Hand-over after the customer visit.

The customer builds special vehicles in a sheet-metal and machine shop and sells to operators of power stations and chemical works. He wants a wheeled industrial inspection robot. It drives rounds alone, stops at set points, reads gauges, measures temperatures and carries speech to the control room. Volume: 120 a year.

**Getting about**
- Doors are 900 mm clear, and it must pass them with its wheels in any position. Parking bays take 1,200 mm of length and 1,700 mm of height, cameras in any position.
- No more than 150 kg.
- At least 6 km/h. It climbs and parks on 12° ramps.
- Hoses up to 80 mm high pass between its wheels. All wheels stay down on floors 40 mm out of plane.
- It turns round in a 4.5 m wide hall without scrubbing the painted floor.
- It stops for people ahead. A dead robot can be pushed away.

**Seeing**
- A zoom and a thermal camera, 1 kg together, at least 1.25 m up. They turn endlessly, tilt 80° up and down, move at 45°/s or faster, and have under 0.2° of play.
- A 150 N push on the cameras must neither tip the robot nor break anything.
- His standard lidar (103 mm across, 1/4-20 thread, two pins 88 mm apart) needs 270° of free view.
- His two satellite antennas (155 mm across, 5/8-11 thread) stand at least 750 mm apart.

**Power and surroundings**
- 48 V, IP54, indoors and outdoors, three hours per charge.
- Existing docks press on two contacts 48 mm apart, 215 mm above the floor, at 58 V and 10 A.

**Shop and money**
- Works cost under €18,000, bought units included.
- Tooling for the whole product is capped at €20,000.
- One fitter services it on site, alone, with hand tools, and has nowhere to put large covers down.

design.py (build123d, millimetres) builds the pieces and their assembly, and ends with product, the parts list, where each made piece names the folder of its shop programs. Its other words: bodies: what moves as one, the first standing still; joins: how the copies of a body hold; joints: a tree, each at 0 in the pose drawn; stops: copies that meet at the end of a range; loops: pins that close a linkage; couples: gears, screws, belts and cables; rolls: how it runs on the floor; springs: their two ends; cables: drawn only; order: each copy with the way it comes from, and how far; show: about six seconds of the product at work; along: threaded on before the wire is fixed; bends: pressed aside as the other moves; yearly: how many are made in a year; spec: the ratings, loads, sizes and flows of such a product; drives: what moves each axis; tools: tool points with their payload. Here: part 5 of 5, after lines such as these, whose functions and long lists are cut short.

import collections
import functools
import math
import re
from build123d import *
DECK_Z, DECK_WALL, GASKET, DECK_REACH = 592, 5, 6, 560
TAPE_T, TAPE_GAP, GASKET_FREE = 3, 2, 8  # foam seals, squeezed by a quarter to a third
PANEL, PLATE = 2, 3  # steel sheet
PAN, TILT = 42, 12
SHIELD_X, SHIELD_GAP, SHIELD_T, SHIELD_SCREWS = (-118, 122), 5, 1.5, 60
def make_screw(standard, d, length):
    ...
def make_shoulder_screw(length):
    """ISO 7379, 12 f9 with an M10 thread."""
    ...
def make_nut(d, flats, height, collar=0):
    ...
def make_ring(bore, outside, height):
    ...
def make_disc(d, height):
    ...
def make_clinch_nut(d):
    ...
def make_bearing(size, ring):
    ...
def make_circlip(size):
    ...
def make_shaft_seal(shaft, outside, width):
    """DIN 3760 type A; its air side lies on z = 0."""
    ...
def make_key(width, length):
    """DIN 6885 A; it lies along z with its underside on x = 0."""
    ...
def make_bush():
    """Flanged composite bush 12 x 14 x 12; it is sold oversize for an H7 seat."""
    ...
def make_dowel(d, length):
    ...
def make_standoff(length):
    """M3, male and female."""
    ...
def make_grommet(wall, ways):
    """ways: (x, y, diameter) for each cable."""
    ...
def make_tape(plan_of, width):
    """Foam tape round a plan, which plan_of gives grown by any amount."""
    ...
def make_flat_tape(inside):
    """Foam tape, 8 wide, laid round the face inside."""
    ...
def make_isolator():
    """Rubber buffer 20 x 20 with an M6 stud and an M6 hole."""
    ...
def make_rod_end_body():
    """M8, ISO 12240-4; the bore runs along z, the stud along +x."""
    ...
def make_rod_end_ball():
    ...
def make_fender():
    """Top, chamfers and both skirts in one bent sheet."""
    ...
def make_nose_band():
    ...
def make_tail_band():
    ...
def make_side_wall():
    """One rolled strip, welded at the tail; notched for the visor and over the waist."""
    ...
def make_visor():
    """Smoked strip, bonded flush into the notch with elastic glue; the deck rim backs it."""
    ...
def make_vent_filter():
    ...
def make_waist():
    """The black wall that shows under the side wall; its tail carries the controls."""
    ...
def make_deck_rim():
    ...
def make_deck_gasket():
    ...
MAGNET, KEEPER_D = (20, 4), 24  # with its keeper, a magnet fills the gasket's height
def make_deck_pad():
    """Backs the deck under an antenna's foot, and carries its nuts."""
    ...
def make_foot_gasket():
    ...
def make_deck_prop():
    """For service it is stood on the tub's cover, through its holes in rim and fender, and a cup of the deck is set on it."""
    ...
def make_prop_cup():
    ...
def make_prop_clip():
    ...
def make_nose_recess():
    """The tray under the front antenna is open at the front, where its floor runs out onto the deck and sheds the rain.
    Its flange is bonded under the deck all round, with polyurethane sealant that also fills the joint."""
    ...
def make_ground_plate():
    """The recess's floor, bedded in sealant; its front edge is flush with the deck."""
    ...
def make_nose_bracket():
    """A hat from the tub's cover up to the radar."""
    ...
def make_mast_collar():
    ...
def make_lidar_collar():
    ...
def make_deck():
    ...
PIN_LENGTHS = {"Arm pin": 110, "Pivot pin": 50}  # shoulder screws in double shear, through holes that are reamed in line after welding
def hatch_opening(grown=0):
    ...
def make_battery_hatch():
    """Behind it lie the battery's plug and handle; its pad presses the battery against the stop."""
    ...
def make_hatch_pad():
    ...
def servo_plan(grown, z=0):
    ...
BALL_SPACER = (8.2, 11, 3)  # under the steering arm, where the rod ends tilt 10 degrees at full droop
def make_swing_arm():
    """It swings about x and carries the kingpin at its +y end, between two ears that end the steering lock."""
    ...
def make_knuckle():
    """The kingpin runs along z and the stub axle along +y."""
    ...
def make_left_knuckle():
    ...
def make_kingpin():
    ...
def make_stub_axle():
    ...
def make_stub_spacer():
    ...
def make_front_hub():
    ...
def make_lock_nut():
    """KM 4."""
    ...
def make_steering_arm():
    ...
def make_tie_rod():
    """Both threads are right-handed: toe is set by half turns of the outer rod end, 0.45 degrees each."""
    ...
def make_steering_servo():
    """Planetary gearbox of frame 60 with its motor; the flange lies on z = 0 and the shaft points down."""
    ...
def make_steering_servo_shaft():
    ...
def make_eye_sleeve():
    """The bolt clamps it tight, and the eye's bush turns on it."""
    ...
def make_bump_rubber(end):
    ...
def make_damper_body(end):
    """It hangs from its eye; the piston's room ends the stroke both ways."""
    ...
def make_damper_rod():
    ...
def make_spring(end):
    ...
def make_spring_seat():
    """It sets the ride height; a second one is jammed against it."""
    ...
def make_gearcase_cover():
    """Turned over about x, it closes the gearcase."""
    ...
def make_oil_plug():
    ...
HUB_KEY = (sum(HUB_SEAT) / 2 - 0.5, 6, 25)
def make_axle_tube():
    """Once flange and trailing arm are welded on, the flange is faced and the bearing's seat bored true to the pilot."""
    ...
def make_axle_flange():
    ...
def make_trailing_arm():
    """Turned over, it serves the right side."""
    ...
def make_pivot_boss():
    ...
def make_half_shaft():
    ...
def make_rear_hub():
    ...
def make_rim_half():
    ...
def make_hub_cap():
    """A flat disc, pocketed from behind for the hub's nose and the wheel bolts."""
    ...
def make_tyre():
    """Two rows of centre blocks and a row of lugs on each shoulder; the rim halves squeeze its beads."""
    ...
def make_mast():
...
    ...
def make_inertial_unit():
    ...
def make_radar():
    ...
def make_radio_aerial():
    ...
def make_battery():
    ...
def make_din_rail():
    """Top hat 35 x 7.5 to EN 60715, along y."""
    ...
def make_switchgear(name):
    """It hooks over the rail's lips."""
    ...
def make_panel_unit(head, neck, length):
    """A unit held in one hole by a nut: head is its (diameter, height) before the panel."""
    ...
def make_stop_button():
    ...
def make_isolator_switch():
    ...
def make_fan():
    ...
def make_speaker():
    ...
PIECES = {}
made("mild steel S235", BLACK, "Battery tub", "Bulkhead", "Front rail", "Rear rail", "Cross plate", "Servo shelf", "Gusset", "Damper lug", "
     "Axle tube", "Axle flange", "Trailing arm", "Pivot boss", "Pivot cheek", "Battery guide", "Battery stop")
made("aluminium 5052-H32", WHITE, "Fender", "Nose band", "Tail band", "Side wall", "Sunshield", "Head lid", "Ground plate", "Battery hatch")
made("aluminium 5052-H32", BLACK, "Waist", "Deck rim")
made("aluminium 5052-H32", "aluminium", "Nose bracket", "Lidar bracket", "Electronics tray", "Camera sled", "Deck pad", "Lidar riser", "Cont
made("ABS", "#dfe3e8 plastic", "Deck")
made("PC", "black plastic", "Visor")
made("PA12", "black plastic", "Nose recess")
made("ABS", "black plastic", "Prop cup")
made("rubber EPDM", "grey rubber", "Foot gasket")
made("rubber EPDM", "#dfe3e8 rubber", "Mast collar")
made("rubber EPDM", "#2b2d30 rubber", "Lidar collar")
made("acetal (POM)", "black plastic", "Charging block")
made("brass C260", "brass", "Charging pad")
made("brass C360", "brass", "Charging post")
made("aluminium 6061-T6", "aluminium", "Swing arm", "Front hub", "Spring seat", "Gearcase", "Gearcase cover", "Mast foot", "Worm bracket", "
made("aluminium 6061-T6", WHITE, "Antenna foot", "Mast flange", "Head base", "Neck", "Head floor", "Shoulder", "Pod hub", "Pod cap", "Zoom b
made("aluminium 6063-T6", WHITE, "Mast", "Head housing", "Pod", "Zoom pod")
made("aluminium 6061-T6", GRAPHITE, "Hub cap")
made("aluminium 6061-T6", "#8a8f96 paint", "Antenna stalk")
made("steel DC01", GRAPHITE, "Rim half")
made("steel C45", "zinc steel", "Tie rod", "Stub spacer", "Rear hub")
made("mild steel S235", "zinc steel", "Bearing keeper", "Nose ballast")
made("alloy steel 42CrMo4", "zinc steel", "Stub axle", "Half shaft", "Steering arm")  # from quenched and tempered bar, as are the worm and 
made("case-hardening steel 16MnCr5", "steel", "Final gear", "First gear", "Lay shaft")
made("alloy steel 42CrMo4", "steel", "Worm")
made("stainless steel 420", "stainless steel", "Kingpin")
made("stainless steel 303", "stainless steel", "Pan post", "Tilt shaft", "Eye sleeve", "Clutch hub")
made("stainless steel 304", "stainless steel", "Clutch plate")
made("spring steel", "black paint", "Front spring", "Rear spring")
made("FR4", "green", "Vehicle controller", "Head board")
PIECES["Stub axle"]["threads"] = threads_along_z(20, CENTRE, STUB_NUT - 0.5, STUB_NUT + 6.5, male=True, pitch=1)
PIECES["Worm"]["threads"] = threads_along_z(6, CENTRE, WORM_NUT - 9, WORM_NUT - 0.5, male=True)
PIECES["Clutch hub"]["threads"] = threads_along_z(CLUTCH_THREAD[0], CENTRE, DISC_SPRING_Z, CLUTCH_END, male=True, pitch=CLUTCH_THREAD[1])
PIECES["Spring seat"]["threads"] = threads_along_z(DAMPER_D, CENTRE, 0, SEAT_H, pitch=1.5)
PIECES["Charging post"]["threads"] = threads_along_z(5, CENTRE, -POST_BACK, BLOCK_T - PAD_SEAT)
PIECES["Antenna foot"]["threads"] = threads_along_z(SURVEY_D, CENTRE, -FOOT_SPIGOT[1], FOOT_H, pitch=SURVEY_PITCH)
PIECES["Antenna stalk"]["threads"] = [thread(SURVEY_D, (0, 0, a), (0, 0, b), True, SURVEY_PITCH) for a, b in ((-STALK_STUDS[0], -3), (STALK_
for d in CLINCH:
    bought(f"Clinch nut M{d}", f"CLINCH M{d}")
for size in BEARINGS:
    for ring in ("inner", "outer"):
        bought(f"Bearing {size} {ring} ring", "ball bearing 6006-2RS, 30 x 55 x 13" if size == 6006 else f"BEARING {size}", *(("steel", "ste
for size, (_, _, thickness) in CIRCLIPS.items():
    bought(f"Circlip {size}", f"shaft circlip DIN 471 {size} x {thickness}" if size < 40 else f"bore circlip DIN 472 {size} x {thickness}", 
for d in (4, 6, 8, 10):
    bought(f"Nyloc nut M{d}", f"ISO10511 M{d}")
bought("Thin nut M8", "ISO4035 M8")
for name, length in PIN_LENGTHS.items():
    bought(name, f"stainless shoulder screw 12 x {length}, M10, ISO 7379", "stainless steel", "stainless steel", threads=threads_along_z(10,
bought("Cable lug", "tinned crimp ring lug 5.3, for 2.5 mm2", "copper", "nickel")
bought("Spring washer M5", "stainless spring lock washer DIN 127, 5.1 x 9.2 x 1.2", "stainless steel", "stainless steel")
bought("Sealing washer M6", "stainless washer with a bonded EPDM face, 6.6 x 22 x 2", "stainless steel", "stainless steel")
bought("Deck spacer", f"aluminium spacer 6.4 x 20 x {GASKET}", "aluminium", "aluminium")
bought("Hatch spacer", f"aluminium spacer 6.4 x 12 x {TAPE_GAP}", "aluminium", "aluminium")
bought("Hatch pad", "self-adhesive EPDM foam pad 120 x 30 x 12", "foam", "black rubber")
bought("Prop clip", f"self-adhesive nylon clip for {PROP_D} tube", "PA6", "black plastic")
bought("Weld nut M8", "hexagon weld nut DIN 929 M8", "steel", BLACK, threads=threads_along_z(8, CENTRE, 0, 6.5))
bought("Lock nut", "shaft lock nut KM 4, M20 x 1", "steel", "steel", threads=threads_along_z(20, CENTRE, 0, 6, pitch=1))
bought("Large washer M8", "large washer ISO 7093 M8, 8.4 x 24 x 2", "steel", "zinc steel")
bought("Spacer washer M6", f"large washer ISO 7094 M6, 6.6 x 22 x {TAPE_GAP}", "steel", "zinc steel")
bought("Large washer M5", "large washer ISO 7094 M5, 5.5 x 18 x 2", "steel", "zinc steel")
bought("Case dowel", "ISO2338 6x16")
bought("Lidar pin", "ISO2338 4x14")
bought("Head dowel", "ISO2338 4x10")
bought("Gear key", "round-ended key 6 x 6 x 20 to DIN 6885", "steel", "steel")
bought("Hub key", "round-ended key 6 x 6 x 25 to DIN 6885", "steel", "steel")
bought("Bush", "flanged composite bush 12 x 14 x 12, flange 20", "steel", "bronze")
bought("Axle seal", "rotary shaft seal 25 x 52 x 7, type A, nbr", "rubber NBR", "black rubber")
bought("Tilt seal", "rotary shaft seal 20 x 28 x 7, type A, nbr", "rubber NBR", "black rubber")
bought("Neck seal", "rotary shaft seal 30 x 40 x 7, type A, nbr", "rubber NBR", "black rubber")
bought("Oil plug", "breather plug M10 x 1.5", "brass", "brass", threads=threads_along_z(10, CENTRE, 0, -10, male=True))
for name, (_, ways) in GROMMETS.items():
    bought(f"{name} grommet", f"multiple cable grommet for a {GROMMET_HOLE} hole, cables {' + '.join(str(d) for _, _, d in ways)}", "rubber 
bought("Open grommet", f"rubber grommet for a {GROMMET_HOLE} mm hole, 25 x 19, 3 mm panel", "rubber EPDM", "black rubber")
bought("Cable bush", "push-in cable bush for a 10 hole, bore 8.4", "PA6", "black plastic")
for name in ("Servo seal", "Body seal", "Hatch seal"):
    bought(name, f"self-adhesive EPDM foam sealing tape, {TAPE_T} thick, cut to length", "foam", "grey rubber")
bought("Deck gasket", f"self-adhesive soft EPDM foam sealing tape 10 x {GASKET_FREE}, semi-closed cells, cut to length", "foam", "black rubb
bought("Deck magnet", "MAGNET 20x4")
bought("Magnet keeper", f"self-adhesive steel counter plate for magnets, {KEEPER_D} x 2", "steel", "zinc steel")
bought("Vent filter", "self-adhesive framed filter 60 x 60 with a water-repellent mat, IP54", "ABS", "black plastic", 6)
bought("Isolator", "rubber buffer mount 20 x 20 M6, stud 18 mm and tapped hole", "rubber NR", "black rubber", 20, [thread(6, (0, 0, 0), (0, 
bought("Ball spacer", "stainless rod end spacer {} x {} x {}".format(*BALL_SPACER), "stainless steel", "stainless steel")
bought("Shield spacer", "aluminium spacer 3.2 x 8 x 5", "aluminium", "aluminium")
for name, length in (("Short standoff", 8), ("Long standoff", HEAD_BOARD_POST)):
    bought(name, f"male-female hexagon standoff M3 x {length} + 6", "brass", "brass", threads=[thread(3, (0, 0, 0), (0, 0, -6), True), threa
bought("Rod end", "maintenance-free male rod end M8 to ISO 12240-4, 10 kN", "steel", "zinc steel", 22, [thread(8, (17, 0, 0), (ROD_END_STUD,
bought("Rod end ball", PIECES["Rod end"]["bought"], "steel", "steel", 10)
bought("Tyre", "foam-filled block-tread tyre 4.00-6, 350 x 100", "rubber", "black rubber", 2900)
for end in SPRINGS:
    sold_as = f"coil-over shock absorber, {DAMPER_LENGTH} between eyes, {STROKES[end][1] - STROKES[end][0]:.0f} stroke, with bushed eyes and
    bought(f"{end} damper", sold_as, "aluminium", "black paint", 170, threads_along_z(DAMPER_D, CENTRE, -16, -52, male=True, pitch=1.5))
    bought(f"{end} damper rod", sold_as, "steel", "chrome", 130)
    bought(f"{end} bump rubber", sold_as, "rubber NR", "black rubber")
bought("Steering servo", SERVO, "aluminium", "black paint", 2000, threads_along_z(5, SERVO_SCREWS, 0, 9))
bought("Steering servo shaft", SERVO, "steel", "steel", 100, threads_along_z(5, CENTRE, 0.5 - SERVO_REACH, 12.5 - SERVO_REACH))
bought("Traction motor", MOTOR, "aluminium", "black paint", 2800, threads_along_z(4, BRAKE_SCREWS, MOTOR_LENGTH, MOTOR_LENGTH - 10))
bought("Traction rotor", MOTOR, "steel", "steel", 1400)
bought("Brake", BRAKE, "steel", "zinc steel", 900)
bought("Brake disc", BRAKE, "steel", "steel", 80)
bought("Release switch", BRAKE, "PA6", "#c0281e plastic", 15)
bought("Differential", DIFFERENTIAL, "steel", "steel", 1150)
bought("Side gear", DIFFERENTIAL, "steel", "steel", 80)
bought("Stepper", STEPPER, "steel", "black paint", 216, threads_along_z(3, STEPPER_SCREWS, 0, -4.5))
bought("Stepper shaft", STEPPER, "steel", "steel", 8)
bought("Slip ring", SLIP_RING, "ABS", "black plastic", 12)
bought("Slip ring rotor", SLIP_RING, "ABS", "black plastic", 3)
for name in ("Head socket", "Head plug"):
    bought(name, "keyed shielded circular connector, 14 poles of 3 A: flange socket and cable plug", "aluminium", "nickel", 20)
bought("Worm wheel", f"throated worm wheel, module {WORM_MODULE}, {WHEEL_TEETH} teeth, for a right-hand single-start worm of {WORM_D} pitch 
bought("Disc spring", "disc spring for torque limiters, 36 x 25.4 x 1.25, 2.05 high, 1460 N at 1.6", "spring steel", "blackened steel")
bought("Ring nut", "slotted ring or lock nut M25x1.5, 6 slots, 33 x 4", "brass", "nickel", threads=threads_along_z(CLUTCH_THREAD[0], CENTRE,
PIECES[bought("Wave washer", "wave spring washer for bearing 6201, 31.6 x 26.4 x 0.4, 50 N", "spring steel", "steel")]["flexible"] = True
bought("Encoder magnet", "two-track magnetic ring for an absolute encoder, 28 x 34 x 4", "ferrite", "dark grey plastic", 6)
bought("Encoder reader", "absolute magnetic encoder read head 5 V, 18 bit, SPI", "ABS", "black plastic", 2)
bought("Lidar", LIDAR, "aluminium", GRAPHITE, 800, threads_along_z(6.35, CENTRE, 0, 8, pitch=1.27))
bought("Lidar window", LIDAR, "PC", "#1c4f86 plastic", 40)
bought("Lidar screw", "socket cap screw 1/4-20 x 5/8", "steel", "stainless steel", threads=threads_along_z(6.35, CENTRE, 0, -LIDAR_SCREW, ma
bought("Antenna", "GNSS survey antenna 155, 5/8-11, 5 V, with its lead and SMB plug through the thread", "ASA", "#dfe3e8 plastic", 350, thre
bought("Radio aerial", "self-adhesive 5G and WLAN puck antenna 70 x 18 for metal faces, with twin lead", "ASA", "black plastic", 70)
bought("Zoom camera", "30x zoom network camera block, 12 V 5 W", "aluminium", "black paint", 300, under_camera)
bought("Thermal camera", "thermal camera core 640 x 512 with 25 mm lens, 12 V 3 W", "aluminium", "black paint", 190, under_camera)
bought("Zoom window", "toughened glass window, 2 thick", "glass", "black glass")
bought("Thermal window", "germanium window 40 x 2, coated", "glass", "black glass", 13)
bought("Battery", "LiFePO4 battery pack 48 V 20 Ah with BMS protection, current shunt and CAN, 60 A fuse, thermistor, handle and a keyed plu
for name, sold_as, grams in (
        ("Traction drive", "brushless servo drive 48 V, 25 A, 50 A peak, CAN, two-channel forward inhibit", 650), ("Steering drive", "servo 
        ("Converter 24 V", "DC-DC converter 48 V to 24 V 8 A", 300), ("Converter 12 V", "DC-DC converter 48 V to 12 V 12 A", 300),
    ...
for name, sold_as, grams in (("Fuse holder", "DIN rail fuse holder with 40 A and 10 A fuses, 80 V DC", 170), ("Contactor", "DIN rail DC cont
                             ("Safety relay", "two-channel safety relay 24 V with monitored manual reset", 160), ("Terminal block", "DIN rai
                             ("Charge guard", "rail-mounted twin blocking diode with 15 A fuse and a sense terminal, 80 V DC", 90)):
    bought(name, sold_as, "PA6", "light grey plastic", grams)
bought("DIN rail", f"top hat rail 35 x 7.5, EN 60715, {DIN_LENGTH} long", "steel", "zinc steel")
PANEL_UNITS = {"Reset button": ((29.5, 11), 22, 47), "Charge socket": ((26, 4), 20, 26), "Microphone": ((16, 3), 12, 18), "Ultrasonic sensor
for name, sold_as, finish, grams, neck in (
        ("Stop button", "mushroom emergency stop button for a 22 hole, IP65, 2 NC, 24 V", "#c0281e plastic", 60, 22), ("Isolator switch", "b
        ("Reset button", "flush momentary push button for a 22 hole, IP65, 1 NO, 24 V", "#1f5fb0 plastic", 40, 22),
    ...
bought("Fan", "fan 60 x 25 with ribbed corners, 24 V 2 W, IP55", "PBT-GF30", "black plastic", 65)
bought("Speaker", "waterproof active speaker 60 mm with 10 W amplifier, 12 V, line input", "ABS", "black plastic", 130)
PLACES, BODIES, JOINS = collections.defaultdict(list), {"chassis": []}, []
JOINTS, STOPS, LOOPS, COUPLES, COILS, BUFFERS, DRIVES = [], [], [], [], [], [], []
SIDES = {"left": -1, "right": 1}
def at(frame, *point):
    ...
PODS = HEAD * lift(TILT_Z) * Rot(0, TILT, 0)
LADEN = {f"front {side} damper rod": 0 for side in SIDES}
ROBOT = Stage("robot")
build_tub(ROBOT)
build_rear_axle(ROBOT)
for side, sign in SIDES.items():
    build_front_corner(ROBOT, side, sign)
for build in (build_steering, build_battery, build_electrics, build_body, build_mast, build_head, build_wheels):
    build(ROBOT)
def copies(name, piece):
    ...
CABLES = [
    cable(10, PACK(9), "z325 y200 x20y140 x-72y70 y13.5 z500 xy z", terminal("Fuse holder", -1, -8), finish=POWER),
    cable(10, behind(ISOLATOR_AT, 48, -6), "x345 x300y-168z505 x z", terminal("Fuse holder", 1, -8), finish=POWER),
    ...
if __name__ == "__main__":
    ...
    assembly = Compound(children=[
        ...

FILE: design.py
        *copies("Gearcase cover", make_gearcase_cover()),  # Gearcase cover
        *copies("Bearing 6006 inner ring", make_bearing(6006, "inner")),  # Bearing 6006 inner ring
        *copies("Bearing 6006 outer ring", make_bearing(6006, "outer")),  # Bearing 6006 outer ring
        *copies("Bearing 6202 inner ring", make_bearing(6202, "inner")),  # Bearing 6202 inner ring
        *copies("Bearing 6202 outer ring", make_bearing(6202, "outer")),  # Bearing 6202 outer ring
        *copies("Oil plug", make_oil_plug()),  # Oil plug
        *copies("Axle tube", make_axle_tube()),  # Axle tube
        *copies("Trailing arm", make_trailing_arm()),  # Trailing arm
        *copies("Axle flange", make_axle_flange()),  # Axle flange
        *copies("Pivot boss", make_pivot_boss()),  # Pivot boss
        *copies("Bush", make_bush()),  # Bush
        *copies("Pivot pin", make_shoulder_screw(PIN_LENGTHS["Pivot pin"])),  # Pivot pin
        *copies("Half shaft", make_half_shaft()),  # Half shaft
        *copies("Bearing 6205 inner ring", make_bearing(6205, "inner")),  # Bearing 6205 inner ring
        *copies("Bearing 6205 outer ring", make_bearing(6205, "outer")),  # Bearing 6205 outer ring
        *copies("Axle seal", make_shaft_seal(25, 52, 7)),  # Axle seal
        *copies("Hub key", make_key(*HUB_KEY[1:])),  # Hub key
        *copies("Rear hub", make_rear_hub()),  # Rear hub
        *copies("Rear damper", make_damper_body("Rear")),  # Rear damper
        *copies("Rear damper rod", make_damper_rod()),  # Rear damper rod
        *copies("Rear bump rubber", make_bump_rubber("Rear")),  # Rear bump rubber
        *copies("Eye sleeve", make_eye_sleeve()),  # Eye sleeve
        *copies("Rear spring", make_spring("Rear")),  # Rear spring
        *copies("Spring seat", make_spring_seat()),  # Spring seat
        *copies("Swing arm", make_swing_arm()),  # Swing arm
        *copies("Arm pin", make_shoulder_screw(PIN_LENGTHS["Arm pin"])),  # Arm pin
        *copies("Knuckle", make_knuckle()),  # Knuckle
        *copies("Left knuckle", make_left_knuckle()),  # Left knuckle
        *copies("Stub axle", make_stub_axle()),  # Stub axle
        *copies("Stub spacer", make_stub_spacer()),  # Stub spacer
        *copies("Front hub", make_front_hub()),  # Front hub
        *copies("Bearing 6204 inner ring", make_bearing(6204, "inner")),  # Bearing 6204 inner ring
        *copies("Bearing 6204 outer ring", make_bearing(6204, "outer")),  # Bearing 6204 outer ring
        *copies("Kingpin", make_kingpin()),  # Kingpin
        *copies("Front damper", make_damper_body("Front")),  # Front damper
        *copies("Front damper rod", make_damper_rod()),  # Front damper rod
        *copies("Front bump rubber", make_bump_rubber("Front")),  # Front bump rubber
        *copies("Front spring", make_spring("Front")),  # Front spring
        *copies("Steering servo", make_steering_servo()),  # Steering servo
        *copies("Steering servo shaft", make_steering_servo_shaft()),  # Steering servo shaft
        *copies("Servo seal", make_tape(servo_plan, 6)),  # Servo seal

        *copies("Steering arm", make_steering_arm()),  # Steering arm
        *copies("Tie rod", make_tie_rod()),  # Tie rod
        *copies("Ball spacer", make_ring(*BALL_SPACER)),  # Ball spacer
        *copies("Rod end", make_rod_end_body()),  # Rod end
        *copies("Rod end ball", make_rod_end_ball()),  # Rod end ball
        *copies("Battery hatch", make_battery_hatch()),  # Battery hatch
        *copies("Hatch seal", make_flat_tape(hatch_opening(1))),  # Hatch seal
        *copies("Hatch spacer", make_ring(6.4, 12, TAPE_GAP)),  # Hatch spacer
        *copies("Hatch pad", make_hatch_pad()),  # Hatch pad
        *copies("Battery", make_battery()),  # Battery
        *copies("Inertial unit", make_inertial_unit()),  # Inertial unit
        *copies("Isolator", make_isolator()),  # Isolator
        *copies("Electronics tray", make_electronics_tray()),  # Electronics tray
        *copies("Open grommet", make_grommet(PLATE, [(0, 0, 19)])),  # Open grommet
        *copies("Traction drive", make_module("Traction drive")),  # Traction drive
        *copies("Steering drive", make_module("Steering drive")),  # Steering drive
        *copies("Converter 24 V", make_module("Converter 24 V")),  # Converter 24 V
        *copies("Converter 12 V", make_module("Converter 12 V")),  # Converter 12 V
        *copies("Industrial computer", make_module("Industrial computer")),  # Industrial computer
        *copies("AI computer", make_module("AI computer")),  # AI computer
        *copies("Router", make_module("Router")),  # Router
        *copies("Satellite receiver", make_module("Satellite receiver")),  # Satellite receiver
        *copies("DIN rail", make_din_rail()),  # DIN rail
        *copies("Fuse holder", make_switchgear("Fuse holder")),  # Fuse holder
        *copies("Contactor", make_switchgear("Contactor")),  # Contactor
        *copies("Safety relay", make_switchgear("Safety relay")),  # Safety relay
        *copies("Terminal block", make_switchgear("Terminal block")),  # Terminal block
        *copies("Charge guard", make_switchgear("Charge guard")),  # Charge guard
        *copies("Short standoff", make_standoff(8)),  # Short standoff
        *copies("Vehicle controller", make_vehicle_controller()),  # Vehicle controller
        *copies("Controller hood", make_controller_hood()),  # Controller hood
        *copies("Fender", make_fender()),  # Fender
        *copies("Nose band", make_nose_band()),  # Nose band
        *copies("Tail band", make_tail_band()),  # Tail band
        *copies("Waist", make_waist()),  # Waist
        *copies("Side wall", make_side_wall()),  # Side wall
        *copies("Deck rim", make_deck_rim()),  # Deck rim
        *copies("Visor", make_visor()),  # Visor
        *copies("Stop button", make_stop_button()),  # Stop button
        *copies("Reset button", make_panel_unit(*PANEL_UNITS["Reset button"])),  # Reset button
        *copies("Isolator switch", make_isolator_switch()),  # Isolator switch
        *copies("Charge socket", make_panel_unit(*PANEL_UNITS["Charge socket"])),  # Charge socket
        *copies("Microphone", make_panel_unit(*PANEL_UNITS["Microphone"])),  # Microphone
        *copies("Vent filter", make_vent_filter()),  # Vent filter
        *copies("Fan", make_fan()),  # Fan
        *copies("Speaker", make_speaker()),  # Speaker
        *copies("Deck gasket", make_deck_gasket()),  # Deck gasket
        *copies("Deck magnet", make_disc(*MAGNET)),  # Deck magnet
        *copies("Deck pad", make_deck_pad()),  # Deck pad
        *copies("Deck spacer", make_ring(6.4, 20, GASKET)),  # Deck spacer
        *copies("Prop clip", make_prop_clip()),  # Prop clip
        *copies("Deck prop", make_deck_prop()),  # Deck prop
        *copies("Prop cup", make_prop_cup()),  # Prop cup
        *copies("Nose bracket", make_nose_bracket()),  # Nose bracket
        *copies("Radar", make_radar()),  # Radar
        *copies("Mast", make_mast()),  # Mast
        *copies("Radio aerial", make_radio_aerial()),  # Radio aerial
        *copies("Mast foot", make_mast_foot()),  # Mast foot
        *copies("Lidar bracket", make_lidar_bracket()),  # Lidar bracket
        *copies("Lidar pin", make_dowel(4, 14)),  # Lidar pin
        *copies("Lidar riser", make_lidar_riser()),  # Lidar riser
        *copies("Lidar", make_lidar()),  # Lidar
        *copies("Lidar window", make_lidar_window()),  # Lidar window
        *copies("Lidar screw", make_lidar_screw()),  # Lidar screw
        *copies("Deck", make_deck()),  # Deck
        *copies("Mast collar", make_mast_collar()),  # Mast collar
        *copies("Lidar collar", make_lidar_collar()),  # Lidar collar
        *copies("Nose recess", make_nose_recess()),  # Nose recess
        *copies("Magnet keeper", make_disc(KEEPER_D, GASKET - MAGNET[1])),  # Magnet keeper
        *copies("Ground plate", make_ground_plate()),  # Ground plate
        *copies("Foot gasket", make_foot_gasket()),  # Foot gasket
        *copies("Antenna foot", make_antenna_foot()),  # Antenna foot
        *copies("Antenna stalk", make_antenna_stalk()),  # Antenna stalk
        *copies("Antenna", make_antenna()),  # Antenna
        *copies("Mast flange", make_mast_flange()),  # Mast flange
        *copies("Head base", make_head_base()),  # Head base
        *copies("Head socket", make_head_socket()),  # Head socket
        *copies("Head plug", make_head_plug()),  # Head plug
        *copies("Head dowel", make_dowel(4, 10)),  # Head dowel
        *copies("Pan post", make_pan_post()),  # Pan post
        *copies("Neck seal", make_shaft_seal(*NECK_SEAL)),  # Neck seal
        *copies("Neck", make_neck()),  # Neck
        *copies("Bearing 6005 inner ring", make_bearing(6005, "inner")),  # Bearing 6005 inner ring
        *copies("Bearing 6005 outer ring", make_bearing(6005, "outer")),  # Bearing 6005 outer ring
        *copies("Pan spacer", make_pan_spacer()),  # Pan spacer
        *copies("Head floor", make_head_floor()),  # Head floor
        *copies("Worm bracket", make_worm_bracket()),  # Worm bracket
        *copies("Encoder reader", make_encoder_reader()),  # Encoder reader
        *copies("Bearing 626 inner ring", make_bearing(626, "inner")),  # Bearing 626 inner ring
        *copies("Bearing 626 outer ring", make_bearing(626, "outer")),  # Bearing 626 outer ring
        *copies("Bearing keeper", make_bearing_keeper()),  # Bearing keeper
        *copies("Worm", make_worm()),  # Worm
        *copies("Stepper", make_stepper()),  # Stepper
        *copies("Stepper shaft", make_stepper_shaft()),  # Stepper shaft
        *copies("Clutch hub", make_clutch_hub()),  # Clutch hub
        *copies("Worm wheel", make_worm_wheel()),  # Worm wheel
        *copies("Clutch plate", make_clutch_plate()),  # Clutch plate
        *copies("Disc spring", make_disc_spring()),  # Disc spring
        *copies("Ring nut", make_ring_nut()),  # Ring nut
        *copies("Encoder magnet", make_ring(MAGNET_SEAT[0] + 0.05, 34, 4)),  # Encoder magnet
        *copies("Slip ring", make_slip_ring()),  # Slip ring
        *copies("Slip ring rotor", make_slip_ring_rotor()),  # Slip ring rotor
        *copies("Long standoff", make_standoff(HEAD_BOARD_POST)),  # Long standoff
        *copies("Head board", make_head_board()),  # Head board
        *copies("Head housing", make_head_housing()),  # Head housing
        *copies("Shoulder", make_shoulder()),  # Shoulder
        *copies("Tilt seal", make_shaft_seal(SEAL_TRACK, 28, 7)),  # Tilt seal
        *copies("Wave washer", make_wave_washer()),  # Wave washer
        *copies("Bearing 6804 inner ring", make_bearing(6804, "inner")),  # Bearing 6804 inner ring
        *copies("Bearing 6804 outer ring", make_bearing(6804, "outer")),  # Bearing 6804 outer ring
        *copies("Tilt shaft", make_tilt_shaft()),  # Tilt shaft
        *copies("Cable bush", make_cable_bush()),  # Cable bush
        *copies("Pod", make_pod()),  # Pod
        *copies("Zoom pod", make_zoom_pod()),  # Zoom pod
        *copies("Pod hub", make_pod_hub()),  # Pod hub
        *copies("Thermal bezel", make_thermal_bezel()),  # Thermal bezel
        *copies("Thermal window", make_window(thermal=True)),  # Thermal window
        *copies("Camera sled", make_camera_sled()),  # Camera sled
        *copies("Pod cap", make_pod_cap()),  # Pod cap
        *copies("Thermal camera", make_thermal_camera()),  # Thermal camera
        *copies("Shield spacer", make_ring(3.2, 8, SHIELD_GAP)),  # Shield spacer
        *copies("Sunshield", make_sunshield()),  # Sunshield
        *copies("Zoom bezel", make_zoom_bezel()),  # Zoom bezel
        *copies("Zoom window", make_window(thermal=False)),  # Zoom window
        *copies("Zoom camera", make_zoom_camera()),  # Zoom camera
        *copies("Head lid", make_head_lid()),  # Head lid
        *copies("Rim half", make_rim_half()),  # Rim half
        *copies("Tyre", make_tyre()),  # Tyre
        *copies("Hub cap", make_hub_cap()),  # Hub cap
        *copies("Button screw M3x6", make_screw("ISO7380", 3, 6)),  # Button screw M3x6
        *copies("Button screw M3x8", make_screw("ISO7380", 3, 8)),  # Button screw M3x8
        *copies("Button screw M3x10", make_screw("ISO7380", 3, 10)),  # Button screw M3x10
        *copies("Button screw M3x20", make_screw("ISO7380", 3, 20)),  # Button screw M3x20
        *copies("Button screw M4x8", make_screw("ISO7380", 4, 8)),  # Button screw M4x8
        *copies("Button screw M4x14", make_screw("ISO7380", 4, 14)),  # Button screw M4x14
        *copies("Button screw M4x16", make_screw("ISO7380", 4, 16)),  # Button screw M4x16
        *copies("Button screw M4x35", make_screw("ISO7380", 4, 35)),  # Button screw M4x35
        *copies("Button screw M5x10", make_screw("ISO7380", 5, 10)),  # Button screw M5x10
        *copies("Button screw M5x25", make_screw("ISO7380", 5, 25)),  # Button screw M5x25
        *copies("Button screw M6x8", make_screw("ISO7380", 6, 8)),  # Button screw M6x8
        *copies("Button screw M6x10", make_screw("ISO7380", 6, 10)),  # Button screw M6x10
        *copies("Button screw M6x12", make_screw("ISO7380", 6, 12)),  # Button screw M6x12
        *copies("Button screw M6x16", make_screw("ISO7380", 6, 16)),  # Button screw M6x16
        *copies("Button screw M6x20", make_screw("ISO7380", 6, 20)),  # Button screw M6x20
        *copies("Button screw M8x16", make_screw("ISO7380", 8, 16)),  # Button screw M8x16
        *copies("Button screw M8x25", make_screw("ISO7380", 8, 25)),  # Button screw M8x25
        *copies("Button screw M8x40", make_screw("ISO7380", 8, 40)),  # Button screw M8x40
        *copies("Button screw M8x55", make_screw("ISO7380", 8, 55)),  # Button screw M8x55
        *copies("Cap screw M3x10", make_screw("ISO4762", 3, 10)),  # Cap screw M3x10
        *copies("Cap screw M3x12", make_screw("ISO4762", 3, 12)),  # Cap screw M3x12
        *copies("Cap screw M4x8", make_screw("ISO4762", 4, 8)),  # Cap screw M4x8
        *copies("Cap screw M4x50", make_screw("ISO4762", 4, 50)),  # Cap screw M4x50
        *copies("Cap screw M5x12", make_screw("ISO4762", 5, 12)),  # Cap screw M5x12
        *copies("Cap screw M5x20", make_screw("ISO4762", 5, 20)),  # Cap screw M5x20
        *copies("Cap screw M6x18", make_screw("ISO4762", 6, 18)),  # Cap screw M6x18
        *copies("Cap screw M6x20", make_screw("ISO4762", 6, 20)),  # Cap screw M6x20
        *copies("Cap screw M6x70", make_screw("ISO4762", 6, 70)),  # Cap screw M6x70
        *copies("Cap screw M8x25", make_screw("ISO4762", 8, 25)),  # Cap screw M8x25
        *copies("Circlip 12", make_circlip(12)),  # Circlip 12
        *copies("Circlip 25", make_circlip(25)),  # Circlip 25
        *copies("Circlip 47", make_circlip(47)),  # Circlip 47
        *copies("Circlip 52", make_circlip(52)),  # Circlip 52
        *copies("Clinch nut M3", make_clinch_nut(3)),  # Clinch nut M3
        *copies("Clinch nut M4", make_clinch_nut(4)),  # Clinch nut M4
        *copies("Clinch nut M5", make_clinch_nut(5)),  # Clinch nut M5
        *copies("Clinch nut M6", make_clinch_nut(6)),  # Clinch nut M6
        *copies("Countersunk screw M3x10", make_screw("ISO10642", 3, 10)),  # Countersunk screw M3x10
        *copies("Countersunk screw M3x12", make_screw("ISO10642", 3, 12)),  # Countersunk screw M3x12
        *copies("Countersunk screw M4x10", make_screw("ISO10642", 4, 10)),  # Countersunk screw M4x10
        *copies("Countersunk screw M4x16", make_screw("ISO10642", 4, 16)),  # Countersunk screw M4x16
        *copies("Countersunk screw M4x20", make_screw("ISO10642", 4, 20)),  # Countersunk screw M4x20
        *copies("Countersunk screw M5x16", make_screw("ISO10642", 5, 16)),  # Countersunk screw M5x16
        *copies("Countersunk screw M5x25", make_screw("ISO10642", 5, 25)),  # Countersunk screw M5x25
        *copies("Countersunk screw M8x25", make_screw("ISO10642", 8, 25)),  # Countersunk screw M8x25
        *copies("Countersunk screw M8x30", make_screw("ISO10642", 8, 30)),  # Countersunk screw M8x30
        *copies("Large washer M5", make_ring(5.5, 18, 2)),  # Large washer M5
        *copies("Large washer M8", make_ring(8.4, 24, 2)),  # Large washer M8
        *copies("Lock nut", make_lock_nut()),  # Lock nut
        *copies("Nyloc nut M4", make_nut(4, 7, 3.2, 1.8)),  # Nyloc nut M4
        *copies("Nyloc nut M6", make_nut(6, 10, 5.2, 1.8)),  # Nyloc nut M6
        *copies("Nyloc nut M8", make_nut(8, 13, 6.8, 2.4)),  # Nyloc nut M8
        *copies("Nyloc nut M10", make_nut(10, 16, 8.4, 3)),  # Nyloc nut M10
        *copies("Panel nut M12", make_nut(12, 17, 4)),  # Panel nut M12
        *copies("Panel nut M18", make_nut(18, 23, 4)),  # Panel nut M18
        *copies("Panel nut M20", make_nut(20, 25, 4)),  # Panel nut M20
        *copies("Panel nut M22", make_nut(22, 27, 4)),  # Panel nut M22
        *copies("Set screw M3x4", make_screw("ISO4026", 3, 4)),  # Set screw M3x4
        *copies("Set screw M6x8", make_screw("ISO4026", 6, 8)),  # Set screw M6x8
        *copies("Set screw M6x20", make_screw("ISO4026", 6, 20)),  # Set screw M6x20
        *copies("Spacer washer M6", make_ring(6.6, 22, TAPE_GAP)),  # Spacer washer M6
        *copies("Sealing washer M6", make_ring(6.6, 22, 2)),  # Sealing washer M6
        *copies("Spring washer M5", make_ring(5.1, 9.2, 1.2)),  # Spring washer M5
        *copies("Thin nut M8", make_nut(8, 13, 4)),  # Thin nut M8
        *copies("Weld nut M8", make_nut(8, 14, 6.5)),  # Weld nut M8
    ])

product = {
    "name": "Wheeled industrial inspection robot",
    "yearly": 120,
    "pieces": PIECES,
    "bodies": BODIES,
    "joins": JOINS,
    "joints": JOINTS,
    "stops": STOPS,
    "loops": LOOPS,
    "couples": COUPLES,
    "springs": COILS,
    "bends": BUFFERS,
    "drives": DRIVES,
    "rolls": {"along": [-1, 0, 0], "wheels": [[f"{end} {side} wheel", f"Tyre-{2 * k + j + 1}"] for k, end in enumerate(("front", "rear")) for j, side in enumerate(SIDES)], "driven_by": "rear left wheel"},
    "tools": [{"on": "Tilt shaft-1", "at": at(PODS), "payload_kg": 1}],
    "cables": CABLES,
    "order": ROBOT.steps,
    "show": [
        {"move": {"rear drive": 200, "pan": -PAN, "tilt": -TILT, **LADEN}, "seconds": 1.2},
        {"move": {"steering": 24, **LADEN}, "seconds": 0.5},
        {"move": {"steering": -24, **LADEN}, "seconds": 0.8},
        {"move": {"steering": 0, "pan": 20, "tilt": 45, **LADEN}, "seconds": 1.1},
        {"move": {"pan": -75, "tilt": -50}, "seconds": 1.6},
        {"move": {"rear drive": 0, "pan": 0, "tilt": 0}, "seconds": 1.3}],
    "spec": {"grams": 130000,
             "size": [1019, 700, 1480], "volts": 48, "ip": 54},
}
